We build machines to order for single growers, and several have now asked for the same thing: a robot blower that hangs from the overhead rail in a greenhouse and spreads predatory mites over the crop on both sides. Today people do it by hand, row after row, and the dose is never even. I expect about 40 a year. It is a mid-priced product: growers compare prices, but a breakdown in the pest season costs them more than the machine saves.

The rail is steel pipe, 51 mm outside. Its hangers come in from one side, below the pipe's middle and no lower than its underside, and run level for the first 80 mm, with hooks and weld beads standing out up to 5 mm. Bays are 10 m wide, so it must reach 5 m each way while running at 30 to 45 m a minute. Each side carries up to 2 kg, about 2 litres, of mites in dry carrier. They are alive, so nothing may grind them. The grower sets the dose and refills without tools. It runs on 24 V, draws about 240 W and works 45 minutes on a charge, and the battery is swapped without tools.

Empty, it should weigh no more than 60 kg. Keep it within 0.9 m along the rail and 1.5 m across, and no lower than 2.2 m under the rail. Crops grow, so one person must be able to change its height by at least 400 mm without tools. It turns round by itself at the rail's ends, stops for anything in its way, and has a stop button that cuts every motor. The air is warm and damp and condensation drips on everything.

The designer's answer:

**What the brief comes down to**

- Load on the rail: 60 kg plus 4 kg of carrier, 64 kg or 630 N. I size for this limit.
- Balance: everything hangs from one pipe, so it swings until its centre of mass is under the rail. That centre lies about 1.2 m down (estimate). One full and one empty side give 2 kg × 9.81 × 0.55 m = 11 N m, a lean of about 1 degree, and under 2 with the blower raised.
- Energy: 240 W at 24 V is 10 A; 45 minutes take 7.5 Ah.

**Choices that set the layout**

| Question | Chosen | Alternative | Why it loses |
|---|---|---|---|
| Feeding live mites | slowly turning pot with holes | screw feeder | mites pass between flight and wall |
| Two sides | two fans, blowing opposite ways | one fan, turned at the rail's end | needs a person or another drive there; its thrust is not balanced |
| Height | lead screw plus pin | pinned mast alone | one person would hold about 50 kg while moving the pin |
| Battery | lithium iron phosphate, 12 Ah | lead, 12 Ah | at 10 A lead gives roughly 60 %, 7.2 Ah, and weighs nearly three times as much |

**Throwing carrier 5 m**

Each fan has a 252 mm duct and a four-blade propeller directly on a 24 V motor, at 6,000 rpm. Without the outlet guard I expect a jet of 9.5 m/s. Its air power is 0.5 × 1.2 × 0.05 m² × 9.5³ = 26 W out of 75 W at the shaft, which is believable. A free jet keeps about 6 × 9.5 × 0.252 / 5 = 2.9 m/s at 5 m.

The fan axes are 322 apart, which leaves 68 mm between the ducts for the central spine. An egg-crate of strips at 38 pitch, 95 deep, takes the swirl out. Each motor is clamped in rubber between two straps. By estimate these ring at 60 to 74 Hz, below the fan's 100 Hz, so each start passes through that band.

The egg-crate's cells are 37 mm square and the blades about 118 mm behind its outer face, where ISO 13857 asks for 200 mm. So a guard with 11.8 mm square holes is welded over it. For holes of that size 80 mm is enough, and even the spinner's nose lies 98 mm back. The guard costs about 0.3 of the jet's pressure (estimate). At the same air power that leaves 9.5 / 1.3^(1/3) = 8.7 m/s, and 2.6 m/s at 5 m.

**Dosing without grinding**

A pot of 144 mm diameter holds 2.7 L, so 2 L leaves room to tumble. It leans 30 degrees up, so its weight keeps it on its shaft. Carrier falls through its holes into the jet, and a bent tube scoops air from the jet and blows it across the falling stream.

An outer sleeve turns 34 degrees from fully open to shut and is locked by thumb screws. The pot pulls off against a ball plunger. Three V-mouthed slots find the drive pin at any angle.

**Running on a pipe with side hangers**

The trolley is open on the hanger side. Two grooved wheels stand 600 apart on overhung shafts. The frame's folded foot carries the mast: 520 N × 52 mm on a section 140 × 4.76 gives 51 MPa. Forks at both ends clear the pipe by 8 mm, enough for the beads and less than the wheels' 13 mm flanges, so a wheel cannot climb off.

**Raising the blower**

A 35 mm square mast slides in a 45 mm hanger on nylon glides. A Tr16 × 4 screw inside carries the load; its 5 degree lead angle locks itself. It lifts 520 N with about 1.7 N m (estimate) at an 80 mm hand wheel, 25 turns per 100 mm step. An 8 mm ball lock pin is the second hold.

**Drives: need against supply**

| Axis | Needed | Available |
|---|---|---|
| Travel | 64 kg × 0.4 m/s² + 13 N rolling = 39 N | 5 N m / 0.05 m = 100 N |
| Fan | 0.12 N m | 0.12 N m rated, 0.25 peak |
| Pot | 2 kg × 9.81 × 30 mm = 0.6 N m | 2 N m |

With the whole weight on one wheel, the inner 6204 bearing sees 630 × 90/30 = 1,890 N, well under its static rating of over 6 kN. The front one of the pot's two 6001 bearings sees about 220 N.

**Pieces, materials, processes**

At 40 a year no mould or press tool pays, so the mechanical pieces are cut, folded, turned or printed. Stainless suits the damp.

| Pieces | Material | Process and what it asks |
|---|---|---|
| Housing, boxes, lids | 304, 1.5 mm | laser, brake; return lips short at the ends so the punch can pass |
| Trolley frame, forks | 304, 4.8 mm | laser, brake; 6 mm inside radius |
| Mast, hanger, spine, arms | 304 tube, 2 mm wall | sawn, drilled |
| Ducts, collars, grilles, guards | 304, 0.9 and 0.6 mm | laser, rolled or slotted; duct seams underneath |
| Shafts | 303 | turned; room for keys and end threads |
| Axle housings, hubs, bearing blocks, adapters | aluminium 6061-T6 | turned; both bearing seats in one bore |
| Wheel treads | TPU | turned from tube |
| Glides | PA12 | nylon powder printing; pegs in one piece |
| Pots, dose sleeves | ASA sheet | laser-cut flat, then rolled hot |
| Pot hubs, lids | ABS, PP | turned; the lid milled back to three lugs |
| Gasket, pads, battery mats | foam, EPDM rubber | laser-cut |
| Drive board | FR4 | four-layer circuit board |

Bought: motors, propellers, bearings, lead screw and nut, batteries, PLC, switches, sensors, connectors and buffers.

**Power, stopping and cables**

Two 12.8 V blocks in series feed the control box through a 25 A fuse. The stop button's two contacts each release their own relay, and the relays are in series, so either cuts all five motors. Without power a resistor brakes the travel motor.

The controller's ramp is 0.4 m/s²: from 0.63 m/s it takes 0.63² / 0.8 = 0.50 m. The end switches look 600 mm ahead, and the obstacle sensors are set to look at least as far.

One cable hangs with slack from the box to the trolley, another loops to the housing. The pot leads run inside the arms. Coupling sizes on the control box differ, so a plug there cannot enter a socket of another circuit.

**Assembly and service**

1. Build the trolley with hanger, mast and screw, run it onto the rail and pin the end stops.
2. Build the blower: spine, arms and carrier first, then fans, cover, pot drives and control box.
3. Lift the blower onto the mast; fit one bolt and one clipped pin.
4. Set the battery box on its saddle, plug it in, push on the pots.

The battery box lifts over a 13 mm lip with no screws. Fans come out at the back, once the collars, the back cover and two more fasteners each are off.

**Check against the brief**

| Target | Verdict |
|---|---|
| 5 m to each side | to be tested with the outlet guard on |
| 30 to 45 m/min | met: 120 rpm × π × 0.1 m = 38 |
| 2 kg and 2 L a side | met: 2.7 L |
| Mites unharmed | to be tested; no part squeezes them on purpose |
| Even dose | not shown: the flow from each pot, from full to nearly empty, is to be measured before release |
| Dose and refill without tools | met; the pull-off force, estimated at 8 to 17 N, to be tested |
| 24 V, 240 W, 45 min | met by calculation: 7.5 of 12 Ah |
| Battery swap without tools | met: no screws, and one plug coupled by hand |
| 60 kg empty | met on an estimate of 48 kg; to be weighed |
| 0.9 m along, 1.5 m across | met: 808 and about 1,360 mm |
| 2.2 m under the rail | met: 1.94 m at the lowest setting |
| 400 mm of height, one person | range met: 500 mm in steps of 100; work from the floor missed; turning to be tested: 400 mm takes 100 turns at about 43 N on the rim, with 10 mm between hand wheel and frame |
| 51 mm pipe, side hangers, 5 mm beads | met: forks 8 mm clear of the pipe, wheel flanges end 12 mm above its middle |
| Turns round at the ends | to be tested on a wet pipe; the calculation holds only as long as the driven wheel grips |
| Stops for obstacles | missed in part: the sensors look along the housing's middle line, while the pots reach 0.68 m to each side of it; straight ahead of the housing, to be tested. Sensors that watch the pots' full width in both directions must be added before release; their PLC inputs and cable cores are to be worked out |
| Stop button cuts every motor | met: two relays in series, each cutting all five |
| Damp | to be tested; drains, a lid gasket and sealed connectors are fitted |
| 40 a year | met: no moulds or press tools |
| Mid price | not costed |
| No breakdown in the pest season | not shown: the fan motors' life at full rated torque is to be worked out |

Weak spots I accept until they are tested:

- The fan motors work at their full rated torque, and the outlet guard may load them further, so throw and motors must be tested with it on. If either falls short, stronger motors must go in.
- One driven wheel needs a friction of about 0.15 when it is the unloaded one, 39 N against 315 − 64 × 0.4 × 1.2 / 0.6 = 264 N, which a wet pipe may not give. A ramp of 0.7 m/s² would need 0.26. A trial on a wet pipe must show whether 0.4 m/s² is gentle enough; if not, the second wheel must be driven too.
- At the lowest setting the glides' middles are only 80 mm apart, so the blower can rock about 7 mm each way at its foot. If that disturbs starting or braking in the same trial, the glides must move further apart.

One I don't accept:

- The hand wheel sits just under the rail, so most people need a step, and could fall from it. Before release, both the screw and the lock pin must be made to work from the floor. How to turn the screw from below, and how to draw the pin and seat it again, is to be worked out.

The model still lacks two things called for above: the sensors for the pots' full width, and the means to work the screw and lock pin from the floor.

design.py (build123d, millimetres) builds the pieces and their assembly, and ends with product, the parts list, where each made piece names the folder of its shop programs. Its other words: bodies: what moves as one, the first standing still; joins: how the copies of a body hold; joints: a tree, each at 0 in the pose drawn; stops: copies that meet at the end of a range; couples: gears, screws, belts and cables; cables: drawn only; order: each copy with the way it comes from, and how far; show: about six seconds of the product at work; stands: false if it is held, hung or bolted down; mounted: what a wall, door or bench holds; carries: the load of its use; yearly: how many are made in a year; spec: the ratings, loads, sizes and flows of such a product; drives: what moves each axis; tools: tool points with their payload; unit: two parts of one bought reducer or screw. Part 1 of 4:

FILE: design.py
"""Airobug: a battery blower that hangs from a greenhouse rail and spreads predatory mites to both sides.

X runs along the rail, Y across the bay, Z up from the underside of the battery box.
Sizes of the blower count from the middle of the fan housing's underside, those of the trolley from the rail's axis.
"""

import math

from build123d import *


# ---------------------------------------------------------------- stock and standard holes
FOIL, THIN, SHEET, PLATE, THICK, HEAVY = 0.61, 0.91, 1.52, 3.04, 4.76, 12.7  # stainless sheet and plate
PLATE_BEND, THICK_BEND = 4, 6  # inside radii; thinner sheet is bent at one thickness
TUBE_WALL, TUBE_CORNER = 2, 4
CLEAR = {3: 3.4, 4: 4.5, 6: 6.6, 8: 9}
COARSE = {3: 0.5, 4: 0.7, 6: 1, 8: 1.25}
CLINCH = {3: (4.2, 6.3, 1.5), 4: (5.4, 7.9, 2), 6: (8.7, 11, 4)}  # self-clinching nuts: hole, body, height
RIVET_NUT = {3: (5, 8, 0.8, 8.2, 3.7), 6: (9, 13, 1.5, 14, 6.5)}  # blind rivet nuts: hole, head, head's height, body's length, thread's length
PIN_D, PIN_HOLE = 8, 8.2
SEAT_GRIP, SEAT_PLAY = 0.01, 0.02  # bearing seats: shafts k5 to m5; the bores are H7, and the outer rings slide in
WELD_PLAY = 0.2  # of a tube in the hole that it is welded into

# ---------------------------------------------------------------- fan housing
HOUSING_L, HOUSING_D, HOUSING_H = 610, 120, 400
INSIDE = HOUSING_D / 2 - SHEET
LIP, LIP_SCREW = 16, 9.5  # return lips that take the back cover
BOTTOM_SCREW_XS = (120, 202)  # these stand aside for the collar
BUFFER_Y, BUFFER_EDGE, BUFFER_D, BUFFER_H = 42, 16, 22, 24
SENSOR_Z, SENSOR_D, SENSOR_L = 358, 30, 45
SENSOR_NOSE, SENSOR_PLUG = 10, 40  # M12 connector, IEC 61076-2-101
OUTLET_X, OUTLET_Z = 96, 358  # socket for the fans, pots and sensors
SOCKET_D, SOCKET_BACK, SOCKET_FLANGE, SOCKET_FLANGE_T, SOCKET_HOLES = 20, 16, 34, 3, 27
CHARGER_NOSE, BATTERY_NOSE, TROLLEY_NOSE, BLOWER_NOSE = 18, 20, 22, 24  # each plug fits its own socket only
MAST_CABLE, LOOP_CABLE, BATTERY_CABLE = 7.3, 8.6, 9.5  # 7 x 0.75, 12 x 0.5 and 2 x 2.5 mm2
SPINE, SPINE_TOP = 40, 530  # the mast's socket runs on down to the housing's floor
HEAD_L, HEAD_W = 190, 90
FOOT_L, FOOT_FRONT, FOOT_BACK = 110, -48, 28
DRAIN, DRAIN_X = 6, 250
TIES, TIE_Y, TIE_W, TIE_T = ((61, 89), (51, 189)), 64.5, 3.6, 1  # x and z where the loop cable is tied to the mesh
STRIP_Z, STRIP_HOLES, STRIP_WAYS, STRIP_PITCH, STRIP_W, STRIP_H, STRIP_PLUG = 325, 104, 12, 8, 20, 13, 14  # terminal strip

# ---------------------------------------------------------------- fans (z runs with the air, from the duct's inlet)
FAN_X, FAN_Z, FAN_R = 161, 144, 126
DUCT_L, SHELL_SEAM = 2 * INSIDE - THIN, 135  # the rolled shells are welded underneath
LUG_R, LUG_END, BRACKET_W, TAB_W, TAB_L = 142, 153, 24, 50, 20
MESH_PITCH, MESH_BAR, MESH_SIDE, MESH_R = 10, 1.2, 255, 150
GUARD_PITCH = 13  # leaves square holes of 11.8, which must lie 80 from the blades, ISO 13857
COLLAR_L, GRILLE_DEPTH, GRILLE_PITCH, GRILLE_SLOT = 110, 95, 38, 0.8
GRILLE_LINES = [GRILLE_PITCH * (k - 2.5) for k in range(6)]
CAN_D, CAN_REAR, CAN_FRONT = 42, 8, 74  # 775 motor
FAN_SHAFT, FAN_FLAT, FAN_SHAFT_END = 5, 2, 92
STRAP_Z, STRAP_W, STRAP_SLOPE, STRAP_SCREW, STRAP_SLIT = 20, 30, 70, 32, 3
LINER_BORE, LINER_T, LINER_SQUEEZE = 41, 2.5, 0.6  # rubber between motor and straps
DRIVER_HOLE, LEAD_HOLE, LEAD_ANGLE, LEAD_Z = 10, 8, -14, 14
ADAPTER_Z, ADAPTER_D, ADAPTER_BODY, ADAPTER_BORE, ADAPTER_L, ADAPTER_SET = 79, 18, 18, 14.5, 40, 6
PROP_HUB_D, PROP_HUB_L, PROP_BORE, PROP_PITCH, SPINNER_L = 26, 12, 8, 150, 21
BLADE = [(11, 13, 6), (25, 19, 4.5), (50, 25, 3), (80, 21, 2.2), (105, 14, 1.5), (121, 7, 1)]  # radius, chord, thickness

# ---------------------------------------------------------------- arm frame
ARM_W, ARM_H, ARM_X, ARM_TAIL = 40, 20, 70, 265
ARM_Z = HOUSING_H + ARM_H / 2
ARM_SCREW_Y = 35
ARM_LEAD_X, ARM_LEAD_Y = 78, 382
TOP_PLATE_W = 110
VENT = 4  # lets the air out of a cross bar as it is welded shut
AIR_D, AIR_WALL, AIR_Y, AIR_Z, AIR_RISE, AIR_L, AIR_BEND, AIR_TURN, AIR_LEAN, AIR_TIP = 22, 1.5, 280, 158, 31, 284, 28, 135, 10, 6
AIR_X = ARM_X + ARM_W / 2 + THICK / 2
STRUT_Y, STRUT_W = 352, 43

# ---------------------------------------------------------------- pots (z runs up the axis, from the pot's underside)
POT_X, POT_Y, POT_Z, POT_TILT = 158, 463, 454, 30
POT_TURNS = (42, 20)
SLEEVE_D, POT_D, POT_WALL, POT_L, POT_SEAM = 149, 144, 2, 204, 35
RING_Z, RING_T, BASE_T, GLUE_GAP = 4, 3, 8, 0.15  # the sleeve's rim is the foot that the pot stands on
BASE_Z = RING_Z + RING_T
FLOOR_Z = BASE_Z + BASE_T
SLEEVE_L = POT_L - 1
ROWS = [20 + 48 * k for k in range(4)]
BIG_HOLE, SMALL_HOLE, SLOT_RUN, SLOT_WIDE, SLOT_NARROW = 8, 5, 30, 9, 5
HOLE_LEAD, SMALL_LEAD = 12, 57  # the first puts the pot's big holes under the wide ends of the sleeve's slots
DOSE_TURN = 34  # all holes are open at one stop; the other lies amid the 29 to 39 degrees at which all are shut
LOCK_R = 55  # thumb screws
TICKS, TICK_R, TICK_L, TICK_W, TICK_DEPTH = 5, 64, 6, 0.4, 0.3  # dose scale beside each thumb screw
LID_D, LID_RIM, LID_PLUG, LID_FLOOR, LID_RECESS, LID_BEAD, BEAD_W = 152, 4, 12, 3, 135, 0.4, 3
LID_GAP, LID_LUGS, LUG_ANGLE, LUG_RAMPS, LUG_CUTTER = 0.5, 3, 14, (2, 2.6, 3.6), 6.35  # the bead is milled back to three lugs
BEAD_Z = POT_L - LID_PLUG + 0.2  # the groove that the lid snaps into
HUB_D, HUB_END, BOSS_D, BOSS_END, HUB_DEPTH = 36, 1, 40, 40, 32
CROSS_PIN, CROSS_PIN_Z, CROSS_SLOT, CROSS_SLOTS, CROSS_VEE = 3, 7.2, 3.5, 3, 6.2
DETENT_Z, DETENT_FLAT, DETENT_D, DETENT_RAMP, TIP_RAMP, TIP_L = ROWS[0], 1, 10.2, 25, 20, 3.3
DRIVE_FACE, DRIVE_TOP, DRIVE_FLOOR, DRIVE_SIDE, DRIVE_BACK, DRIVE_CHEEK, DRIVE_TAB = -25, 22, -33, -30, -100, 14, -52
DRIVE_SEAT = DRIVE_FACE - PLATE
POT_SHAFT, POT_BEARING, POT_BEARING_W = 12, 28, 8  # bearing 6001
POT_BEARINGS = (-37, -53)  # lower faces
POT_SHAFT_TIP, POT_COLLAR, POT_SET_Z, POT_SHAFT_BORE = 31, 16, -41, 18
BLOCK_D, BLOCK_END, BLOCK_PILOT, BLOCK_PCD = 44, -55, 24, 35
KEY_HOLE = 5  # the key's way to the pot shaft's set screw, and a drain underneath
GEAR_D, GEAR_END, GEAR_CAN, GEAR_CAN_END, GEAR_SHAFT, GEAR_FLAT, GEAR_SOCKET = 42, -87, 31, -125, 6, 2.5, -94
POT_PLUG_D, POT_PLUG_END = 11, 26  # M8 connector, IEC 61076-2-104

# ---------------------------------------------------------------- carrier, control box and battery box
CARRIER_W, CARRIER_LOW, CARRIER_TOP_END, CARRIER_SCREW = 120, -118, -15, (40, -32)
SADDLE_Z, SADDLE_END, SADDLE_LIP, SADDLE_W = -128, 48.5, 13, 120
POST_W, POST_D, POST_LOW, POST_TOP, POST_SCREW_Z, POST_ACCESS = 30, 60, -112, 396.5, 387, 13
ROD_D, ROD_Y, ROD_LOW, ROD_TOP, EYE_ZS, EYE_W = 12, -150, -20, 381, (-10, 334), 22
BOX_W, BOX_H, BOX_D, BOX_Z, BOX_FRONT = 157, 248, 74, 8, -250  # over the lid
BOX_BACK = BOX_FRONT + BOX_D
LID_SKIRT, LID_PLAY, LID_SCREW_Y, GASKET_T, GASKET_SQUEEZE, GASKET_W = 17, 0.3, -238, 5, 1.7, 7
CASE_W, CASE_H = BOX_W - 2 * (SHEET + LID_PLAY), BOX_H - 2 * (SHEET + LID_PLAY)
TRAY_LOW, TRAY_H, TRAY_BACK_H, BOX_SCREW_X, BOX_SCREW_ZS = -133.5, 17, 120, 25, (-45, -98)
PLC_W, PLC_H, PLC_CUT, PLC_DEPTH, PLC_Z = 109, 114, 92, 44, 32
PLC_BEZEL, PLC_BROW, PLC_BROW_R = 5, 7, 200
STOP_Z, STOP_D, STOP_TRAVEL = -56, 22, 5
BUTTON_Z, BUTTON_PITCH, BUTTON_D = -96, 52, 12
SWITCH_Y, SWITCH_ZS, SWITCH_D = -200, (-57, -88), 16
SOCKET_Y, SOCKET_PITCH, FEED_Y, FEED_Z = -210, 40, -205, -66
PANEL_PLAY = 0.3
BOARD_W, BOARD_H, BOARD_T, BOARD_Z, STANDOFF_L = 140, 130, 1.6, 30, 6
BOARD_HOLES = [(x, y) for y, middle in ((-59, -3), (59, 11.5)) for x in (-64, middle, 64)]
TERMINALS = {"travel": (-50.5, 60), "fan A": (-3, 60), "fan B": (26, 60), "pot A": (41.5, 60), "pot B": (55, 60),
             "PLC": (-34, -60), "stop": (12, -60), "charger": (30.5, -60), "battery": (48.5, -56)}  # the middles of the plugs
BATTERY_BOX_L, BATTERY_BOX_W, BATTERY_BOX_Y, BATTERY_BOX_LOW, BATTERY_BOX_RIM, NOTCH_W = 438, 92, -5, -162, -59, 124
BATTERY_LID_Z, BATTERY_SKIRT, BATTERY_SCREW_X, BATTERY_SCREW_Z = -55, 28, 52, -76
HANDLE_L, HANDLE_H, HANDLE_W, HANDLE_FOOT, HANDLE_T = 90, 20, 16, 18, 2.28
GLAND_AT, GLAND_D, GLAND_H, GLAND_L, FUSE_AT = (12, -28), 16, 18, 40, (-25, 22)  # an elbow gland, which clears the carrier as the box is lifted
BATTERY_L, BATTERY_W, BATTERY_H = 151, 65, 94  # 12 V block
BATTERY_X = (NOTCH_W + BATTERY_L) / 2 + SHEET + 0.1
MAT_T, SIDE_PAD, TOP_PAD, END_PAD = 2, (120, 70, 16), (90, 50, 11), (50, 70, 4)

# ---------------------------------------------------------------- mast
MAST, MAST_LOW, MAST_PITCH, MAST_PIN_Z, MAST_BOLT_Z, MAST_HOLES = 35, 425, 100, 515, 453, 7
MAST_SPACER_D, MAST_SPACER_L = 13, MAST - 2 * TUBE_WALL - WELD_PLAY
HEIGHT_PIN_Z = MAST_PIN_Z + (MAST_HOLES - 1) * MAST_PITCH
HANGER, HANGER_LOW, LIFT, OVERRUN, STOP_LEAD = 45, 1040, 500, 3, 2  # the steel stop meets before the glides do
BUSH_L, BUSH_PEG, SLIDER_L, SLIDER_PEG, SLIDER_PEGS, GLIDE_GAP = 50, 14, 100, 10, (15, 85), 12
SLIDER_Z = HANGER_LOW + BUSH_L + OVERRUN + STOP_LEAD
MAST_TOP = SLIDER_Z + SLIDER_L
HANGER_TOP = MAST_TOP + LIFT + OVERRUN
FLANGE_L, FLANGE_W, FLANGE_BOLTS = 110, 66, (76, 36)
SCREW_D, SCREW_LEAD, SCREW_NUT, SCREW_NUT_L, SCREW_NUT_HOLES = 16, 4, 30.8, 30, (8, 22)  # lead screw Tr16 x 4, DIN 103
SCREW_NUT_Z = MAST_TOP - SCREW_NUT_L - 2
SCREW_LOW = SCREW_NUT_Z - OVERRUN
JOURNAL, SCREW_BUSH, SCREW_WASHER = 12, (14, 9, 20, 1), (24, 2)  # bush: outside, length, flange and its thickness; washer: outside, thickness
HAND_WHEEL_D, HAND_WHEEL_H, HAND_WHEEL_HUB, HAND_WHEEL_PIN, HAND_WHEEL_PIN_Z = 80, 26, 26, 4, 7
HAND_WHEEL_Z = HANGER_TOP + THICK + SCREW_BUSH[3]

# ---------------------------------------------------------------- trolley (along an axle, z is the product's y)
RAIL_D, RAIL_WALL, RAIL_L, TRAVEL = 51, 2.25, 2120, 600  # a length of greenhouse pipe rail
FRAME_L, FRAME_TOP, FRAME_WAIST, FRAME_LOW, FRAME_FOOT, FRAME_TOE, WEB_Y = 760, 138, -40, -80, 140, -35, 50
WEB_BACK = WEB_Y + THICK
WEB_LEAD, WINDOW_AT, WINDOW = (270, -22), (160, 45), (160, 120)
WHEEL_X, WHEEL_D, WHEEL_W, WHEEL_RIM, WHEEL_HUB, GROOVE_R = 300, 100, 56, 126, 80, 26
WHEEL_Z = (WHEEL_D + RAIL_D) / 2
AXLE, AXLE_BEARING, AXLE_BEARING_W, AXLE_BEARINGS = 20, 47, 14, (53, 83)  # bearing 6204
AXLE_COLLAR, AXLE_STUB, AXLE_END, AXLE_TAP, AXLE_DRILL, SPACER_D, WHEEL_WASHER = 26, 14, 150, 18, 22, 28, 32
WHEEL_KEY, MOTOR_KEY = (6, 32, 3.5, 2.8, 0), (5, 25, 3, 2.3, 128)  # DIN 6885: width, length, depth in shaft and hub, place
CASE_D, CASE_END, CASE_PILOT, CASE_LIP, CASE_PCD, CAP_T = 84, 100, 53, 40, 70, 12  # axle housing
WORM_W, WORM_HUB, WORM_OFFSET, WORM_CAN, WORM_END = 55, 152, 33, 60, -177
FORK_H, FORK_TIP, FORK_FOOT, FORK_SCREW_X, FORK_SCREW_ZS, FORK_EYE, END_SWITCH_Z = 124, -30, 48, 348, (-26, 18), (16, 46), -48
FORK_PLAY = 8  # round the pipe, for its hooks and weld beads; less than the 13 of the wheels' flanges
TREAD_WEAR = 2.5  # more room above the rail, as the treads settle and wear
END_SWITCH_D, END_SWITCH_OUT, END_SWITCH_L = 12, 10, 50
HOOD_L, HOOD_TOP, HOOD_FRONT, HOOD_SKIRT, HOOD_BACK, HOOD_SCREW_Z = 750, 146, -45, 60, 120, 129
JUNCTION_AT, JUNCTION, JUNCTION_HOLES = (0, 55), (90, 64, 38), 104
END_STOP_D, END_STOP_T, END_STOP_HUB, END_STOP_L = 140, 8, 72, 28

X, Y, Z = Vector(1, 0, 0), Vector(0, 1, 0), Vector(0, 0, 1)
CUT = Mode.SUBTRACT


# ================================================================ helpers
def sin(degrees):
    return math.sin(math.radians(degrees))


def cos(degrees):
    return math.cos(math.radians(degrees))


def tan(degrees):
    return math.tan(math.radians(degrees))


def both(half):
    return -half, half


def place(origin, way=Z, across=None):
    """A frame at origin whose z points along way and whose x along across."""
    return Plane(origin, x_dir=across, z_dir=way).location


def block(xs, ys, zs, mode=Mode.ADD):
    """A box between two values on each axis."""
    with Locations((sum(xs) / 2, sum(ys) / 2, sum(zs) / 2)):
        Box(*(abs(b - a) for a, b in (xs, ys, zs)), mode=mode)


def barrel(d, z0, z1, mode=Mode.ADD, at=Location()):
    """A cylinder on the z axis of a frame."""
    with Locations(at * Pos(0, 0, (z0 + z1) / 2)):
        Cylinder(d / 2, abs(z1 - z0), mode=mode)


def pierce(d, places, depth=6):
    """Holes through the wall that lies within depth of each place."""
    with Locations(*places):
        Hole(d / 2, depth)


def hexagon(flats, z):
    with BuildSketch(Plane.XY.offset(z)) as sketch:
        RegularPolygon(flats / 2, 6, major_radius=False)
    return sketch.sketch


def turned(*corners):
    """Half section of a turned piece from (radius, z) corners; a third figure chamfers that corner."""
    points = []
    for k, corner in enumerate(corners):
        here = Vector(corner[:2])
        for other in (corners[k - 1], corners[(k + 1) % len(corners)]) if len(corner) == 3 else ():
            points.append(here + (Vector(other[:2]) - here).normalized() * corner[2])
        points += [here] * (len(corner) == 2)
    with BuildSketch(Plane.XZ) as sketch:
        with BuildLine():
            Polyline(*points, close=True)
        make_face()
    return sketch.sketch


def drill_point(d):
    """Depth of a 118 degree drill's cone."""
    return d / 2 / tan(59)


def reamed(d, z):
    """The corners of the floor of a blind hole that is reamed up to z."""
    return (0, z + 0.6 + drill_point(d - 0.2)), (d / 2 - 0.1, z + 0.6), (d / 2 - 0.1, z), (d / 2, z)


def folded(plane, t, radius, *corners):
    """Section of folded sheet from the corners of its middle line; a third figure is that bend's own inside radius."""
    line = [Vector(c[:2]) for c in corners]
    ways = [(b - a).normalized() for a, b in zip(line, line[1:])]
    left, right, bends = [], [], []
    for corner, point, before, after in zip(corners, line, [ways[0], *ways], [*ways, ways[-1]]):
        mitre = Z.cross(before + after) * (t / 2 / (1 + before.dot(after)))
        left.append(point + mitre)
        right.append(point - mitre)
        if abs(turn := before.cross(after).Z) > 1e-6:
            inside = corner[2] if len(corner) == 3 else radius
            bends += [(left[-1], inside + t * (turn < 0)), (right[-1], inside + t * (turn > 0))]
    with BuildSketch(plane) as sketch:
        with BuildLine():
            Polyline(*right, *reversed(left), close=True)
        make_face()
        for point, r in bends:
            fillet(sketch.vertices().sort_by_distance(point)[0], r)
    return sketch.sketch


def tube(plane, w, h):
    """Section of stock rectangular tube."""
    with BuildSketch(plane) as sketch:
        RectangleRounded(w, h, TUBE_CORNER)
        RectangleRounded(w - 2 * TUBE_WALL, h - 2 * TUBE_WALL, TUBE_CORNER - TUBE_WALL, mode=CUT)
    return sketch.sketch


def tray(length, width, deep, lip=0, back=None):
    """Sheet folded up on four sides from z = 0, corner to corner. lip: return lips; back: a higher wall at +y."""
    # the control box's and its lid's corners are welded tight, the others are tacked; the beads are left out
    t, m = SHEET, SHEET / 2
    x, y, rim = length / 2 - m, width / 2 - m, deep - 2 * t * bool(lip)
    with BuildPart() as part:
        extrude(folded(Plane.YZ, t, t, (-y, rim), (-y, m), (y, m), (y, back or rim)), length / 2 - 2 * t, both=True)
        extrude(folded(Plane.XZ, t, t, (-x, rim), (-x, m), (x, m), (x, rim)), width / 2 - 2 * t, both=True)
        for side in (-1, 1):  # each wall runs on to the corner
            block(both(x - m - 0.15), (side * (y - m), side * (y + m)), (2 * t, back if back and side > 0 else rim))
            block((side * (x - m), side * (x + m)), both(y - m - 0.15), (2 * t, rim))
            if lip:  # at the ends only a tab, which the brake's punch can pass
                extrude(folded(Plane.YZ, t, t, (side * y, deep / 2), (side * y, deep - m), (side * (width / 2 - lip), deep - m)), length / 2 - 2 * t, both=True)
                extrude(folded(Plane.XZ, t, t, (side * x, deep / 2), (side * x, deep - m), (side * (length / 2 - lip), deep - m)), 2 * lip, both=True)
    return part.part


# ================================================================ places
BODY = Pos(0, 0, -BATTERY_BOX_LOW)
SIDES = [BODY * Rot(0, 0, 180), BODY]  # A blows to -y, B to +y
FAN = place((FAN_X, THIN - INSIDE, FAN_Z), Y, X + Z)  # x lies on the duct's diagonal
FANS = [side * FAN for side in SIDES]
SQUARE = Rot(0, 0, 45)  # from that diagonal back to level
COLLAR = Pos(0, 0, DUCT_L + SHEET)
POT = place((POT_X, POT_Y, POT_Z), (0, cos(POT_TILT), sin(POT_TILT)), -X)
DRIVES = [side * POT for side in SIDES]
POTS = [drive * Rot(0, 0, turn) for drive, turn in zip(DRIVES, POT_TURNS)]
HALVES = [Rot(0, 0, 0), Rot(0, 0, 180)]
QUARTERS = [Rot(0, 0, 90 * k) for k in range(4)]

FAN_OPENINGS = [place((x, 0, FAN_Z), Y) for x in both(FAN_X)]
FRONT_LUGS = [place((side * (FAN_X + r * cos(45)), -INSIDE, FAN_Z + r * sin(45)), Y) for side in (-1, 1) for r in both(LUG_R)]
DUCT_TABS = [FANS[0] * Rot(0, 0, turn) * place((0, 0, DUCT_L), -Z, X) for turn in both(90)]  # hold fan A when its collar is off
DUCT_STUDS = [tab * Pos(LUG_R, 0, -SHEET) for tab in DUCT_TABS]
COVER_CORNER = HOUSING_L / 2 - LIP_SCREW
COVER_SCREWS = [place((x, HOUSING_D / 2, z), Y) for z, xs in (
    (HOUSING_H - LIP_SCREW, (*both(COVER_CORNER), *both(FAN_X))),
    (HOUSING_H / 2, both(COVER_CORNER)),
    (LIP_SCREW, (*both(COVER_CORNER), -FAN_X, 0, *BOTTOM_SCREW_XS))) for x in xs]
BUFFERS = [place((end * HOUSING_L / 2, y, z), X * end) for end in (-1, 1) for y in both(BUFFER_Y) for z in (BUFFER_EDGE, HOUSING_H - BUFFER_EDGE)]
SENSORS = [place((end * HOUSING_L / 2, 0, SENSOR_Z), X * end, Y) for end in (-1, 1)]
OUTLET = place((OUTLET_X, -HOUSING_D / 2, OUTLET_Z), -Y, X)
ARM_NUTS = [place((x, y, HOUSING_H), -Z) for x in both(ARM_X) for y in both(ARM_SCREW_Y)]
ARM_LEADS = [Pos(x, 0, HOUSING_H) for x in both(ARM_LEAD_X)]
HOUSING_GROMMETS = [p * place((0, 0, -SHEET - PLATE), -Z) for p in ARM_LEADS]
CARRIER_SCREWS = [Pos(x, CARRIER_SCREW[1], SHEET + PLATE) for x in both(CARRIER_SCREW[0])]
POST_SCREW = place((0, -HOUSING_D / 2 - TUBE_WALL, POST_SCREW_Z), -Y)
STRIP = place((0, SPINE / 2 + RIVET_NUT[3][2], STRIP_Z), Y, Z)
STRIP_NUTS = [STRIP * Pos(x, 0, -RIVET_NUT[3][2]) for x in both(STRIP_HOLES / 2)]
STRIP_SCREWS = [STRIP * Pos(x, 0, 3) for x in both(STRIP_HOLES / 2)]
FAN_PLUGS = [STRIP * place((STRIP_PITCH * (first + 1 - STRIP_WAYS / 2), side * STRIP_W / 2, STRIP_H / 2), Y * side, X) for first, side in ((0, -1), (2, 1))]
MAST_PIN = place((0, SPINE / 2, MAST_PIN_Z), Y, Z - X)
MAST_BOLT = place((0, -SPINE / 2, MAST_BOLT_Z), -Y)
HEIGHT_PIN = place((0, -HANGER / 2, HEIGHT_PIN_Z), -Y, X)
NUT_SCREWS = [h * place((0, MAST / 2, SCREW_NUT_Z + z), Y) for h in HALVES for z in SCREW_NUT_HOLES]
SCREW_END = place((0, 0, SCREW_LOW), -Z)

STRAP_SCREWS = [place((x, STRAP_SLIT / 2 + SHEET, STRAP_Z + STRAP_W / 2), Y) for x in both(STRAP_SCREW)]
DRIVER_ANGLE = math.degrees(math.asin(STRAP_SCREW / FAN_R))
DUCT_HOLES = [(DRIVER_HOLE, 90 + a, STRAP_Z + STRAP_W / 2) for a in both(DRIVER_ANGLE)] + [(LEAD_HOLE, LEAD_ANGLE, LEAD_Z)]
DUCT_GROMMET = Rot(0, 0, LEAD_ANGLE) * place((FAN_R + THIN, 0, LEAD_Z), X)
BLOCK_SCREWS = [q * Rot(0, 0, 45) * Pos(BLOCK_PCD / 2, 0, DRIVE_FACE) for q in QUARTERS]
THUMB_SCREWS = [place((x, 0, RING_Z), -Z) for x in both(LOCK_R)]
PLUNGER = Rot(0, 0, HOLE_LEAD) * place((0, 0, DETENT_Z), Y)  # in line with a big hole, which lets a driver in
ARM_GROMMET = place((ARM_X + ARM_W / 2, ARM_LEAD_Y, ARM_Z), X)

PANEL = place((0, BOX_FRONT, BOX_Z), -Y, X)  # the lid's face
PLC, STOP = Pos(0, PLC_Z - BOX_Z), Pos(0, STOP_Z - BOX_Z)
BUTTONS = [Pos(k * BUTTON_PITCH, BUTTON_Z - BOX_Z) for k in (-1, 0, 1)]
LID_SCREWS = [place((side * BOX_W / 2, LID_SCREW_Y, BOX_Z), X * side) for side in (-1, 1)]
BOX_SOCKETS = [Pos(k * SOCKET_PITCH, SOCKET_Y, BOX_Z + CASE_H / 2) for k in (-1, 0, 1)] + [place((-CASE_W / 2, FEED_Y, FEED_Z), -X, Y)]
SOCKETS = [*BOX_SOCKETS, OUTLET]  # trolley, charger, blower, battery, and the housing's
FLANGE_SCREWS = [h * Pos(SOCKET_HOLES / 2, -SOCKET_HOLES / 2, SOCKET_FLANGE_T) for h in HALVES]
SOCKET_SCREWS = [socket * p for socket in SOCKETS for p in FLANGE_SCREWS]
SWITCHES = [place((CASE_W / 2, SWITCH_Y, z), X, Y) for z in SWITCH_ZS]
BOX_SCREWS = [place((x, BOX_BACK - SHEET, z), -Y) for x in both(BOX_SCREW_X) for z in BOX_SCREW_ZS]
BOARD = place((0, BOX_BACK - STANDOFF_L, BOARD_Z), -Y, X)
STANDOFFS = [BOARD * Pos(x, y, -STANDOFF_L) for x, y in BOARD_HOLES]
BATTERY_BOX = BODY * Pos(0, BATTERY_BOX_Y, 0)
BATTERY_SIDES = [h * place((0, SHEET - BATTERY_BOX_W / 2, 0), -Y, X) for h in HALVES]
BATTERY_LID_W = BATTERY_BOX_W + 2 * (SHEET + 0.2)
BATTERY_SCREWS = [h * place((x, -BATTERY_LID_W / 2, BATTERY_SCREW_Z), -Y) for h in HALVES for x in both(BATTERY_SCREW_X)]
MATS = [h * Pos(BATTERY_X, 0, BATTERY_BOX_LOW + SHEET) for h in HALVES]
SIDE_PADS = [m * h * place((0, BATTERY_BOX_W / 2 - SHEET, BATTERY_H / 2), -Y, X) for m in MATS for h in HALVES]
END_PADS = [h * place((BATTERY_BOX_L / 2 - SHEET, 0, BATTERY_BOX_LOW + BATTERY_H / 2), -X, Y) for h in HALVES]
TOP_PADS = [h * place((BATTERY_X + 15, 0, BATTERY_LID_Z - SHEET), -Z, X) for h in HALVES]
GLAND = Pos(*GLAND_AT, BATTERY_LID_Z)
FUSE = place((*FUSE_AT, BATTERY_LID_Z - SHEET), -Z, X)

TROLLEY = BODY * Pos(0, 0, HANGER_TOP - FRAME_LOW)
AXLES = [place((x, 0, WHEEL_Z), Y, X) for x in (WHEEL_X, -WHEEL_X)]  # driven, idle
AXLE_SCREWS = [q * Rot(0, 0, 45) * place((CASE_PCD / 2, 0, WEB_Y), -Z) for q in QUARTERS]
FORK_SCREWS = [place((end * FORK_SCREW_X, WEB_BACK, z), Y) for end in (1, -1) for z in FORK_SCREW_ZS]
FORK_BUFFERS = [place((end * FRAME_L / 2, *FORK_EYE), X * end) for end in (1, -1)]
END_SWITCHES = [place((end * FRAME_L / 2, 0, END_SWITCH_Z), X * end, Y) for end in (1, -1)]
HOOD_SCREWS = [place((x, WEB_BACK + THIN, HOOD_SCREW_Z), Y) for x in (*both(FORK_SCREW_X), 0)]
JUNCTION_BOX = place((JUNCTION_AT[0], WEB_BACK, JUNCTION_AT[1]), Y, X)
JUNCTION_SCREWS = [JUNCTION_BOX * Pos(x, 0, 3) for x in both(JUNCTION_HOLES / 2)]
WEB_GROMMETS = [place((x, WEB_BACK, WEB_LEAD[1]), Y) for x in both(WEB_LEAD[0])]
HANGER_BOLTS = [Pos(x, y, FRAME_LOW + THICK) for x in both(FLANGE_BOLTS[0] / 2) for y in both(FLANGE_BOLTS[1] / 2)]
END_STOPS = [place((end * (FRAME_L / 2 + BUFFER_H + TRAVEL), 0, 0), X * end, Z) for end in (1, -1)]
END_STOP_PIN = place((END_STOP_HUB / 2, 0, (END_STOP_T + END_STOP_L) / 2), X, Y)


def behind(frame, thickness):
    """The far side of the sheets under a frame, looking away from them."""
    return frame * place((0, 0, -thickness), -Z, X)


# ================================================================ fan housing
def make_housing():
    with BuildPart() as housing:
        add(place((0, -HOUSING_D / 2, HOUSING_H / 2), Y, X) * tray(HOUSING_L, HOUSING_H, HOUSING_D - SHEET, LIP))
        pierce(2 * FAN_R, [Pos(0, -INSIDE, 0) * p for p in FAN_OPENINGS])
        pierce(CLEAR[4], FRONT_LUGS)
        pierce(CLINCH[4][0], COVER_SCREWS)
        pierce(CLINCH[6][0], [*BUFFERS, POST_SCREW])
        pierce(SENSOR_D + PANEL_PLAY, SENSORS)
        pierce(SOCKET_D + PANEL_PLAY, [OUTLET])
        pierce(CLINCH[3][0], SOCKET_SCREWS[-2:])
        pierce(4, [BODY.inverse() * p for p in DUCT_STUDS])  # clinch studs, flush outside
        pierce(RIVET_NUT[6][1] + 1, ARM_NUTS)
        pierce(LEAD_HOLE, ARM_LEADS)
        pierce(CLEAR[6], CARRIER_SCREWS)
        pierce(DRAIN, [Pos(x, 0, 0) for x in (0, *both(DRAIN_X))])
        with BuildSketch(Plane.XY.offset(HOUSING_H)):
            RectangleRounded(SPINE + WELD_PLAY, SPINE + WELD_PLAY, TUBE_CORNER)
        extrude(amount=-SHEET, mode=CUT)
    return housing.part


def make_back_cover():
    with BuildPart() as cover:
        with BuildSketch(Plane.XZ.offset(-HOUSING_D / 2)):
            with Locations((0, HOUSING_H / 2)):
                RectangleRounded(HOUSING_L, HOUSING_H, 3)
        extrude(amount=SHEET)
        pierce(2 * FAN_R, FAN_OPENINGS, HOUSING_D)
        pierce(CLEAR[4], FRONT_LUGS[2:], HOUSING_D)
        pierce(CLEAR[4], COVER_SCREWS)
    return cover.part


def make_spine():
    with BuildPart() as spine:
        extrude(tube(Plane.XY.offset(SHEET + PLATE), SPINE, SPINE), SPINE_TOP - SHEET - PLATE)
        pierce(PIN_HOLE, [MAST_PIN], SPINE + 1)
        pierce(CLEAR[8], [MAST_BOLT], SPINE + 1)
        pierce(RIVET_NUT[3][0], STRIP_NUTS)
    return spine.part


def make_head_plate():
    with BuildPart() as plate:
        with BuildSketch():
            RectangleRounded(HEAD_L, HEAD_W, 8)
            RectangleRounded(SPINE + WELD_PLAY, SPINE + WELD_PLAY, TUBE_CORNER, mode=CUT)
            with GridLocations(2 * ARM_X, 2 * ARM_SCREW_Y, 2, 2):
                Circle(CLEAR[6] / 2, mode=CUT)
            with GridLocations(2 * ARM_LEAD_X, 0, 2, 1):
                Circle(LEAD_HOLE / 2, mode=CUT)
        extrude(amount=PLATE)
    return plate.part


def make_foot_plate():
    with BuildPart() as plate:
        with BuildSketch():
            with Locations((0, (FOOT_FRONT + FOOT_BACK) / 2)):
                RectangleRounded(FOOT_L, FOOT_BACK - FOOT_FRONT, 8)
            Circle(DRAIN / 2, mode=CUT)
        extrude(amount=PLATE)
        pierce(CLEAR[6], CARRIER_SCREWS)
    return plate.part


# ================================================================ fans
def make_fan_duct():
    with BuildPart() as duct:
        barrel(2 * (FAN_R + THIN), 0, DUCT_L)
        barrel(2 * FAN_R, 0, DUCT_L, CUT)
        for d, angle, z in DUCT_HOLES:
            pierce(d, [Rot(0, 0, angle) * place((FAN_R, 0, z), X)])
    return duct.part


def make_duct_bracket():
    web, m = FAN_R + THIN + SHEET / 2, SHEET / 2
    with BuildPart() as bracket:
        extrude(folded(Plane.XZ, SHEET, SHEET, (LUG_END, m), (web, m), (web, DUCT_L - m), (LUG_END, DUCT_L - m)), BRACKET_W / 2, both=True)
        pierce(CLINCH[4][0], [Pos(LUG_R, 0, z) for z in (0, DUCT_L)])
    return bracket.part


def make_motor_strap():
    """One of a pair that is welded across the duct, on a mandrel of the liner's free size, so that the motor slides in.

    Two screws across the slit then spring each strap in by the squeeze, as it is drawn here; the slit that is left takes up the rubber's set.
    """
    saddle = CAN_D / 2 + LINER_T - LINER_SQUEEZE
    leg, apex = (STRAP_SLIT + SHEET) / 2, (saddle + SHEET / 2) / cos(STRAP_SLOPE)
    knee, end = (apex - leg) / tan(STRAP_SLOPE), FAN_R - 0.2
    with BuildPart() as strap:
        extrude(folded(Plane.XY.offset(STRAP_Z), SHEET, SHEET, (-end, leg), (-knee, leg), (0, apex, saddle), (knee, leg), (end, leg)), STRAP_W, dir=Z)
        pierce(CLEAR[4], STRAP_SCREWS)
    return strap.part


def make_motor_liner():
    return make_ring(LINER_BORE, LINER_BORE + 2 * LINER_T, STRAP_W)


def mesh_holes(pitch):
    """The outlines of a mesh's square holes; those at the duct's wall are cut round."""
    cell, reach, half = pitch - MESH_BAR, FAN_R - 0.5, math.ceil(FAN_R / pitch)
    lines = [pitch * (k + 0.5) for k in range(-half, half)]
    square, opening = Face.make_rect(cell, cell), Face(Wire.make_circle(reach))
    cells = [Pos(x, y) * square for x in lines for y in lines if math.hypot(abs(x) - cell / 2, abs(y) - cell / 2) < reach - 3.5]
    cells = [c if all(corner.center().length < reach for corner in c.vertices()) else (c & opening).face() for c in cells]
    return [c.outer_wire() for c in cells]


def make_inlet_mesh():
    with BuildPart() as mesh:
        with BuildSketch(mode=Mode.PRIVATE) as blank:
            Circle(MESH_R)
            Rectangle(MESH_SIDE, MESH_SIDE, mode=Mode.INTERSECT)
            with PolarLocations(LUG_R, 2, -45):
                Circle(CLEAR[4] / 2, mode=CUT)
        extrude(Face(blank.face().outer_wire(), [*blank.face().inner_wires(), *mesh_holes(MESH_PITCH)]), THIN, Z, clean=False)
    return mesh.part


def make_outlet_guard():
    """Keeps fingers from the propeller; it is welded to the collar's outer end."""
    with BuildPart() as guard:
        extrude(Face(Wire.make_circle(FAN_R + THIN), mesh_holes(GUARD_PITCH)), THIN, Z, clean=False)
    return guard.part


def make_outlet_collar():
    with BuildPart() as collar:
        barrel(2 * (FAN_R + THIN), 0, COLLAR_L)
        barrel(2 * FAN_R, 0, COLLAR_L, CUT)
    return collar.part


def make_collar_tab():
    web, m = FAN_R + THIN + SHEET / 2, SHEET / 2
    with BuildPart() as tab:
        extrude(folded(Plane.XZ, SHEET, SHEET, (LUG_END, m), (web, m), (web, TAB_L)), TAB_W / 2, both=True)
        pierce(CLEAR[4], [Pos(LUG_R, 0, 0)])
    return tab.part


def grille_strip(line):
    """A strip of the egg-crate flow straightener that lies so far off the collar's axis."""
    half = math.sqrt(FAN_R**2 - (line + FOIL / 2) ** 2) - 0.05
    with BuildPart() as strip:
        with BuildSketch():
            Rectangle(2 * half, GRILLE_DEPTH)
            with Locations(*[(x, -0.2) for x in GRILLE_LINES if abs(x) < half]):
                Rectangle(GRILLE_SLOT, GRILLE_DEPTH, align=(Align.CENTER, Align.MIN), mode=CUT)
        extrude(amount=FOIL / 2, both=True)
    return strip.part


def grille_places(line):
    """Two level strips with their slots outward, then two upright ones that halve into them."""
    z = COLLAR_L - GRILLE_DEPTH / 2
    return [COLLAR * SQUARE * place((0, y, z), -Y, X) for y in both(line)] + [COLLAR * SQUARE * place((x, 0, z), -X, Y) for x in both(line)]


def make_long_grille_strip():
    return grille_strip(GRILLE_LINES[3])


def make_middle_grille_strip():
    return grille_strip(GRILLE_LINES[4])


def make_short_grille_strip():
    return grille_strip(GRILLE_LINES[5])


def make_propeller_adapter():
    r, bore, stud = ADAPTER_D / 2, FAN_SHAFT / 2, PROP_BORE / 2
    with BuildPart() as adapter:
        revolve(turned(*reamed(FAN_SHAFT, ADAPTER_BORE), (bore, 0, 0.4), (r, 0, 0.5), (r, ADAPTER_BODY, 0.5),
                       (stud, ADAPTER_BODY), (stud, ADAPTER_L, 0.8), (0, ADAPTER_L)), Axis.Z)
        barrel(4, 0, r, CUT, place((0, 0, ADAPTER_SET), X))  # tapped M4
    return adapter.part


def make_fan_motor():
    with BuildPart() as motor:
        revolve(turned((0, CAN_REAR - 4), (8, CAN_REAR - 4, 1), (8, CAN_REAR), (CAN_D / 2, CAN_REAR, 1.5), (CAN_D / 2, CAN_FRONT, 1.5), (8.75, CAN_FRONT),
                       (8.75, CAN_FRONT + 4.5), (0, CAN_FRONT + 4.5)), Axis.Z)
        barrel(CAN_D + 2.4, STRAP_Z + STRAP_W, CAN_FRONT - 4)  # flux ring: the thrust presses it against the liner
        barrel(FAN_SHAFT + 0.1, 0, CAN_FRONT + 5, CUT)
        barrel(4.6, CAN_D / 2 - 3, CAN_D / 2, CUT, Rot(0, 0, LEAD_ANGLE) * place((0, 0, LEAD_Z), X))  # its sheathed lead leaves at the side
    return motor.part


def make_fan_motor_shaft():
    with BuildPart() as shaft:
        barrel(FAN_SHAFT - 0.02, CAN_REAR - 3.5, FAN_SHAFT_END)
        chamfer(shaft.edges().sort_by(Axis.Z)[-1], 0.4)
        block((FAN_FLAT, FAN_SHAFT), both(FAN_SHAFT), (ADAPTER_Z + 1, FAN_SHAFT_END), CUT)
    return shaft.part


def make_propeller():
    with BuildPart() as blade:
        for r, chord, thickness in BLADE:
            angle = min(math.degrees(math.atan(PROP_PITCH / (2 * math.pi * r))), 42)
            with BuildSketch(Plane((r, 0, PROP_HUB_L / 2), x_dir=(0, cos(angle), -sin(angle)), z_dir=X)):
                Ellipse(chord / 2, thickness / 2)
        loft()
    with BuildPart() as propeller:
        barrel(PROP_HUB_D, 0, PROP_HUB_L)
        with PolarLocations(0, 4):
            add(blade.part)
        Hole(PROP_BORE / 2 + 0.05)
    return propeller.part


def make_spinner_nut():
    with BuildPart() as spinner:
        with BuildSketch(Plane.XZ):
            with BuildLine():
                Polyline((1, SPINNER_L), (0, SPINNER_L), (0, 0), (PROP_HUB_D / 2, 0))
                RadiusArc((PROP_HUB_D / 2, 0), (1, SPINNER_L), -32)
            make_face()
        revolve(axis=Axis.Z)
        barrel(PROP_BORE, 0, 11, CUT)
        barrel(3, -10, 10, CUT, place((0, 0, 14), X))  # for a tommy bar
    return spinner.part


# ================================================================ arm frame
ARM_TIP = POT_Y + DRIVE_SEAT / cos(POT_TILT) + (POT_Z - ARM_Z) * tan(POT_TILT)  # where the arm's axis meets the drive bracket
ARM = Pos(ARM_X, 0, ARM_Z)


def make_arm():
    with BuildPart() as arm:
        extrude(tube(Plane((0, -ARM_TAIL, 0), X, Y), ARM_W, ARM_H), ARM_TAIL + ARM_TIP + ARM_H)
        split(bisect_by=Plane((0, ARM_TIP, 0), X, (0, cos(POT_TILT), sin(POT_TILT))), keep=Keep.BOTTOM)
        pierce(RIVET_NUT[6][0], [Pos(0, y, -ARM_H / 2) for y in both(ARM_SCREW_Y)])
        pierce(LEAD_HOLE, [Pos(ARM_LEAD_X - ARM_X, 0, -ARM_H / 2)], 3)
        pierce(LEAD_HOLE, [ARM.inverse() * ARM_GROMMET])
    return arm.part


def make_cross_bar():
    with BuildPart() as bar:
        extrude(tube(Plane.YZ, ARM_W, ARM_H), ARM_X - ARM_W / 2, both=True)
        pierce(VENT, [Pos(0, 0, -ARM_H / 2)])
    return bar.part


def make_top_plate():
    with BuildPart() as plate:
        with BuildSketch():
            RectangleRounded(HEAD_L, TOP_PLATE_W, 4)
            RectangleRounded(SPINE + 1.2, SPINE + 1.2, TUBE_CORNER, mode=CUT)
        extrude(amount=PLATE)
    return plate.part


def make_drive_bracket():
    t, m, r = PLATE, PLATE / 2, PLATE_BEND
    face, floor, side = DRIVE_FACE - m, DRIVE_FLOOR + m, DRIVE_SIDE + m
    tab = (POT_X - ARM_X - ARM_W / 2 - 2, POT_X - ARM_X + ARM_W / 2)  # closes the arm's end
    left, low = DRIVE_SIDE + t + r, DRIVE_FLOOR + t + r
    with BuildPart() as bracket:
        extrude(folded(Plane.YZ.offset(left), t, r, (DRIVE_TOP, face), (floor, face), (floor, DRIVE_BACK)), tab[0] - 4 - left, dir=X)
        extrude(folded(Plane.XZ.offset(-DRIVE_CHEEK), t, r, (tab[1], face), (side, face), (side, DRIVE_BACK)), DRIVE_CHEEK - low, dir=-Y)
        block((0, tab[1]), (0, DRIVE_TOP), (DRIVE_SEAT, DRIVE_FACE))
        block(tab, (DRIVE_TAB, 0), (DRIVE_SEAT, DRIVE_FACE))
        pierce(BLOCK_PILOT + 0.3, [Pos(0, 0, DRIVE_FACE)])
        pierce(CLEAR[4], BLOCK_SCREWS)
    return bracket.part


def make_tube_strut():
    with BuildPart() as strut:
        with BuildSketch():
            foot = [AIR_Z + (STRUT_Y + y - AIR_Y) * tan(AIR_RISE) + AIR_D / 2 / cos(AIR_RISE) - ARM_Z for y in both(STRUT_W / 2)]
            Polygon((-STRUT_W / 2, foot[0]), (STRUT_W / 2, foot[1]), (STRUT_W / 2, ARM_H / 4), (-STRUT_W / 2, ARM_H / 4), align=None)
        extrude(amount=THICK)
    return strut.part


AIR_WAY = Vector(0, cos(AIR_RISE), sin(AIR_RISE))
AIR_HOOK = X * cos(AIR_LEAN) + X.cross(AIR_WAY) * sin(AIR_LEAN)  # the side that the tube's end curls to


def make_air_tube():
    """Scoops air from the jet and blows it back across the stream that falls from the pot."""
    knee = AIR_WAY * AIR_L
    with BuildPart() as air:
        with BuildLine() as path:
            Line((0, 0, 0), knee)
            hook = TangentArc(knee, knee + (AIR_WAY * sin(AIR_TURN) + AIR_HOOK * (1 - cos(AIR_TURN))) * AIR_BEND, tangent=AIR_WAY)
            Line(hook @ 1, hook @ 1 + (hook % 1) * AIR_TIP)
        with BuildSketch(Plane((0, 0, 0), X, AIR_WAY)):
            Circle(AIR_D / 2)
            Circle(AIR_D / 2 - AIR_WALL, mode=CUT)
        sweep(path=path.line)
    return air.part


def make_arm_plug():
    with BuildPart() as plug:
        with BuildSketch():
            RectangleRounded(ARM_W, ARM_H, TUBE_CORNER)
        extrude(amount=5)
        fillet(plug.faces().sort_by(Axis.Z)[-1].edges(), 1.5)
        with BuildSketch():
            RectangleRounded(ARM_W - 2 * TUBE_WALL + 0.08, ARM_H - 2 * TUBE_WALL + 0.08, TUBE_CORNER - TUBE_WALL + 0.04)
            RectangleRounded(ARM_W - 8, ARM_H - 8, 1, mode=CUT)
        extrude(amount=-13)
    return plug.part


# ================================================================ pot drives and pots
def make_bearing_block():
    r, seat, lip = BLOCK_D / 2, (POT_BEARING + SEAT_PLAY) / 2, POT_BEARINGS[0] + POT_BEARING_W
    with BuildPart() as housing:
        revolve(turned((seat, BLOCK_END, 0.5), (r, BLOCK_END, 0.5), (r, DRIVE_SEAT, 0.5), (BLOCK_PILOT / 2, DRIVE_SEAT), (BLOCK_PILOT / 2, DRIVE_FACE, 0.4), (POT_SHAFT / 2 + 0.5, DRIVE_FACE),
                       (POT_SHAFT / 2 + 0.5, lip + 0.6), (seat - 3, lip + 0.6), (seat - 3, lip), (seat, lip)), Axis.Z)
        pierce(CLEAR[4], BLOCK_SCREWS, -BLOCK_END)
        pierce(KEY_HOLE, [place((0, 0, POT_SET_Z), Y)], BLOCK_D)
    return housing.part


SPIGOT_R = POT_SHAFT / 2 - 0.02  # the front bearing slides along it as far as its seat
DETENT_HALF = DETENT_FLAT / 2 + (SPIGOT_R - DETENT_D / 2) / tan(DETENT_RAMP)
DETENT = [(SPIGOT_R, DETENT_Z + DETENT_HALF), (DETENT_D / 2, DETENT_Z + DETENT_FLAT / 2), (DETENT_D / 2, DETENT_Z - DETENT_FLAT / 2), (SPIGOT_R, DETENT_Z - DETENT_HALF)]


def make_pot_shaft():
    """The plunger's ball rides up ramps at the tip and in the groove: 8 to 17 N pull the pot off at a friction of 0.3, and under 50 N at 0.5."""
    r, collar, bore = (POT_SHAFT + SEAT_GRIP) / 2, POT_COLLAR / 2, GEAR_SHAFT / 2
    front, end = POT_BEARINGS
    seat = front + POT_BEARING_W + 1
    with BuildPart() as shaft:
        revolve(turned(*reamed(GEAR_SHAFT, end + POT_SHAFT_BORE), (bore, end, 0.4), (r, end, 0.5), (r, end + POT_BEARING_W), (collar, end + POT_BEARING_W, 0.3),
                       (collar, front, 0.3), (r, front), (r, seat), (SPIGOT_R, seat + 0.5), *reversed(DETENT), (SPIGOT_R, POT_SHAFT_TIP - TIP_L),
                       (SPIGOT_R - TIP_L * tan(TIP_RAMP), POT_SHAFT_TIP), (0, POT_SHAFT_TIP)), Axis.Z)
        barrel(4, 0, collar, CUT, place((0, 0, POT_SET_Z), X))  # tapped M4
        pierce(CROSS_PIN, [place((0, 0, CROSS_PIN_Z), X)], POT_SHAFT)
    return shaft.part


def make_pot_motor():
    with BuildPart() as motor:
        revolve(turned((0, GEAR_CAN_END), (GEAR_CAN / 2, GEAR_CAN_END, 3), (GEAR_CAN / 2, GEAR_END), (GEAR_D / 2, GEAR_END, 1.5), (GEAR_D / 2, BLOCK_END, 0.5), (POT_BEARING / 2 - 0.03, BLOCK_END),
                       (POT_BEARING / 2 - 0.03, POT_BEARINGS[1] - 0.2), (11, POT_BEARINGS[1] - 0.2), (11, BLOCK_END), (0, BLOCK_END)), Axis.Z)
        barrel(GEAR_SHAFT + 0.1, BLOCK_END - 12, BLOCK_END, CUT)
        for screw in BLOCK_SCREWS:
            barrel(4, BLOCK_END - DRIVE_FACE - 8, BLOCK_END - DRIVE_FACE, CUT, screw)
    return motor.part


def make_pot_motor_socket():
    with BuildPart() as socket:
        extrude(hexagon(POT_PLUG_D, 0), 4)
        revolve(turned((0, 4), (4, 4), (4, 11, 0.5), (0, 11)), Axis.Z)
    return socket.part


def small_plug(d, nose, start, seat, end):
    """A moulded plug that screws onto a nose which ends at seat."""
    with BuildPart() as plug:
        revolve(turned((0, seat), (nose / 2, seat), (nose / 2, start, 0.5), (d / 2, start, 0.5), (d / 2, seat + 2), (d / 2 - 1, seat + 2), (d / 2 - 1, end, 1.5),
                       (2.2, end), (2.2, end - 6), (0, end - 6)), Axis.Z)
    return plug.part


def make_pot_plug():
    return small_plug(POT_PLUG_D, 8, 4.5, 11, POT_PLUG_END)


def make_pot_motor_shaft():
    tip = POT_BEARINGS[1] + POT_SHAFT_BORE - 1.5
    with BuildPart() as shaft:
        barrel(GEAR_SHAFT - 0.02, BLOCK_END - 11.5, tip)
        chamfer(shaft.edges().sort_by(Axis.Z)[-1], 0.4)
        block((GEAR_FLAT, GEAR_SHAFT), both(GEAR_SHAFT), (tip - 14, tip), CUT)
    return shaft.part


def make_v_ring():
    r = POT_SHAFT / 2 - 0.2
    with BuildPart() as ring:
        revolve(turned((r, 5.5), (r, 1.6), (7.6, -0.7), (9, -0.7), (7.2, 2.2), (9, 2.2), (9, 5.5, 0.6)), Axis.Z)
    return ring.part


BETWEEN_ROWS = Rot(0, 0, POT_SEAM)


def dosing_holes(angle):
    """Four rows of four places round the pot, looking outward."""
    return [q * Rot(0, 0, angle) * place((POT_D / 2, 0, z), X, Y) for q in QUARTERS for z in ROWS]


def make_pot_tube():
    r, inner, groove = POT_D / 2, POT_D / 2 - POT_WALL, BEAD_Z
    with BuildPart() as pot:
        revolve(BETWEEN_ROWS * turned((inner, BASE_Z), (r, BASE_Z), (r, POT_L), (inner, POT_L, 0.7), (inner, groove + BEAD_W), (inner + LID_BEAD + 0.2, groove + BEAD_W),
                                      (inner + LID_BEAD + 0.2, groove), (inner, groove)), Axis.Z)
        pierce(BIG_HOLE, dosing_holes(HOLE_LEAD))
        pierce(SMALL_HOLE, dosing_holes(SMALL_LEAD))
    return pot.part

def make_pot_base():
    with BuildPart() as base:
        with BuildSketch(Plane.XY.offset(BASE_Z)):
            Circle(POT_D / 2 - POT_WALL - GLUE_GAP)
            Circle(HUB_D / 2 + GLUE_GAP, mode=CUT)
        extrude(amount=BASE_T)
        pierce(4, THUMB_SCREWS, FLOOR_Z)  # tapped M4
    return base.part


CROSS_TURNS = [180 * k / CROSS_SLOTS for k in range(CROSS_SLOTS)]


def pot_hub_blank():
    bore = POT_SHAFT / 2 + 0.05
    with BuildPart() as blank:
        revolve(turned((0, HUB_DEPTH + drill_point(POT_SHAFT)), (bore, HUB_DEPTH), (bore, HUB_END), (HUB_D / 2, HUB_END, 0.5), (HUB_D / 2, FLOOR_Z), (BOSS_D / 2, FLOOR_Z),
                       (BOSS_D / 2, BOSS_END, 3), (0, BOSS_END)), Axis.Z)
    return blank.part


def make_pot_hub():
    """The slots' flanks meet in ridges over the cross pin's whole length, so that the pot turns itself home from any angle."""
    with BuildPart() as hub:
        add(pot_hub_blank())
        with BuildSketch(*[Plane.YZ.rotated((0, 0, turn)) for turn in CROSS_TURNS]):
            half = [(CROSS_VEE, HUB_END), (CROSS_SLOT / 2, HUB_END + CROSS_VEE - CROSS_SLOT / 2), (CROSS_SLOT / 2, CROSS_PIN_Z + CROSS_PIN / 2)]
            Polygon(*half, *[(-y, z) for y, z in reversed(half)], align=None)
        extrude(amount=HUB_D, both=True, mode=CUT)
        barrel(6, 0, BOSS_D, CUT, PLUNGER)  # tapped M6
    return hub.part


PLUG_R, PLUG_Z = POT_D / 2 - POT_WALL - LID_GAP, POT_L - LID_PLUG
LUG_GAPS = [(360 / LID_LUGS * k + LUG_ANGLE / 2, 360 / LID_LUGS - LUG_ANGLE) for k in range(LID_LUGS)]  # start and sweep
GAP_R, GAP_DEPTH = PLUG_R - 0.1, LUG_RAMPS[2] + 0.5


def make_pot_lid():
    """Three lugs, ramped both ways, spring the pot's mouth out of round: about 30 N puts the lid on, and 50 N takes it off."""
    crest, (rise, fall, foot) = PLUG_R + LID_GAP + LID_BEAD, (PLUG_Z + z for z in LUG_RAMPS)
    with BuildPart() as lid:
        revolve(turned((0, PLUG_Z), (PLUG_R - 0.3, PLUG_Z), (crest, rise), (crest, fall), (PLUG_R, foot), (PLUG_R, POT_L), (LID_D / 2, POT_L),
                       (LID_D / 2, POT_L + LID_RIM, 1.2), (LID_RECESS / 2, POT_L + LID_RIM, 2.5), (LID_RECESS / 2, PLUG_Z + LID_FLOOR), (0, PLUG_Z + LID_FLOOR)), Axis.Z)
        with BuildSketch(Plane.XY.offset(PLUG_Z)):
            for start, sweep_angle in LUG_GAPS:
                SlotArc(CenterArc((0, 0), GAP_R + LUG_CUTTER / 2, start, sweep_angle, mode=Mode.PRIVATE), LUG_CUTTER)
        extrude(amount=GAP_DEPTH, mode=CUT)
    return lid.part


def dose_slot(run=SLOT_RUN):
    """Tapers, so that turning the sleeve narrows the hole under it."""
    lean = math.degrees(math.asin((SLOT_WIDE - SLOT_NARROW) / 2 / run))
    with BuildSketch() as slot:
        with BuildLine():
            wide = CenterArc((run / 2, 0), SLOT_WIDE / 2, -90 - lean, 180 + 2 * lean)
            narrow = CenterArc((-run / 2, 0), SLOT_NARROW / 2, 90 + lean, 180 - 2 * lean)
            Line(wide @ 1, narrow @ 0)
            Line(narrow @ 1, wide @ 0)
        make_face()
    return slot.sketch


def make_dose_sleeve():
    with BuildPart() as sleeve:
        barrel(SLEEVE_D, 0, SLEEVE_L, at=BETWEEN_ROWS)
        barrel(SLEEVE_D - 2 * POT_WALL, 0, SLEEVE_L, CUT, BETWEEN_ROWS)
        with BuildSketch(*[Plane(p) for p in dosing_holes(0)]):
            add(dose_slot())
        extrude(amount=6, both=True, mode=CUT)
        pierce(SMALL_HOLE, dosing_holes(SMALL_LEAD))
    return sleeve.part


TICK_ANGLES = [angle - DOSE_TURN * k / (TICKS - 1) for angle in (0, 180) for k in range(TICKS)]


def make_sleeve_ring():
    with BuildPart() as ring:
        with BuildSketch(Plane.XY.offset(RING_Z)):
            Circle(SLEEVE_D / 2 - POT_WALL - GLUE_GAP)
            Circle(HUB_D / 2 + 0.25, mode=CUT)
            for angle in (0, 180):
                SlotArc(CenterArc((0, 0), LOCK_R, angle - DOSE_TURN, DOSE_TURN, mode=Mode.PRIVATE), CLEAR[4], mode=CUT)
        extrude(amount=RING_T)
        with BuildSketch(Plane.XY.offset(RING_Z)):
            with Locations(*[Rot(0, 0, angle) * Pos(TICK_R + TICK_L / 2, 0) for angle in TICK_ANGLES]):
                Rectangle(TICK_L, TICK_W)
        extrude(amount=TICK_DEPTH, mode=CUT)
    return ring.part


def make_ball_plunger():
    with BuildPart() as plunger:
        barrel(6, -14, 0)
        with Locations((0, 0, -0.75)):
            Sphere(1.75)
        block(both(4), both(0.5), (-14, -12.8), CUT)
    return plunger.part


def make_thumb_screw():
    with BuildPart() as screw:
        revolve(turned((0, -12), (2, -12, 0.4), (2, 0), (8, 0, 0.4), (8, 3.5, 0.4), (0, 3.5)), Axis.Z)
        with PolarLocations(8.3, 20):
            Cylinder(0.7, 8, mode=CUT)
    return screw.part


def make_spring_pin(d):
    with BuildPart() as pin:
        revolve(turned((0.3 * d, -12), (d / 2, -12, 0.3), (d / 2, 12, 0.3), (0.3 * d, 12)), Axis.Z)
    return pin.part
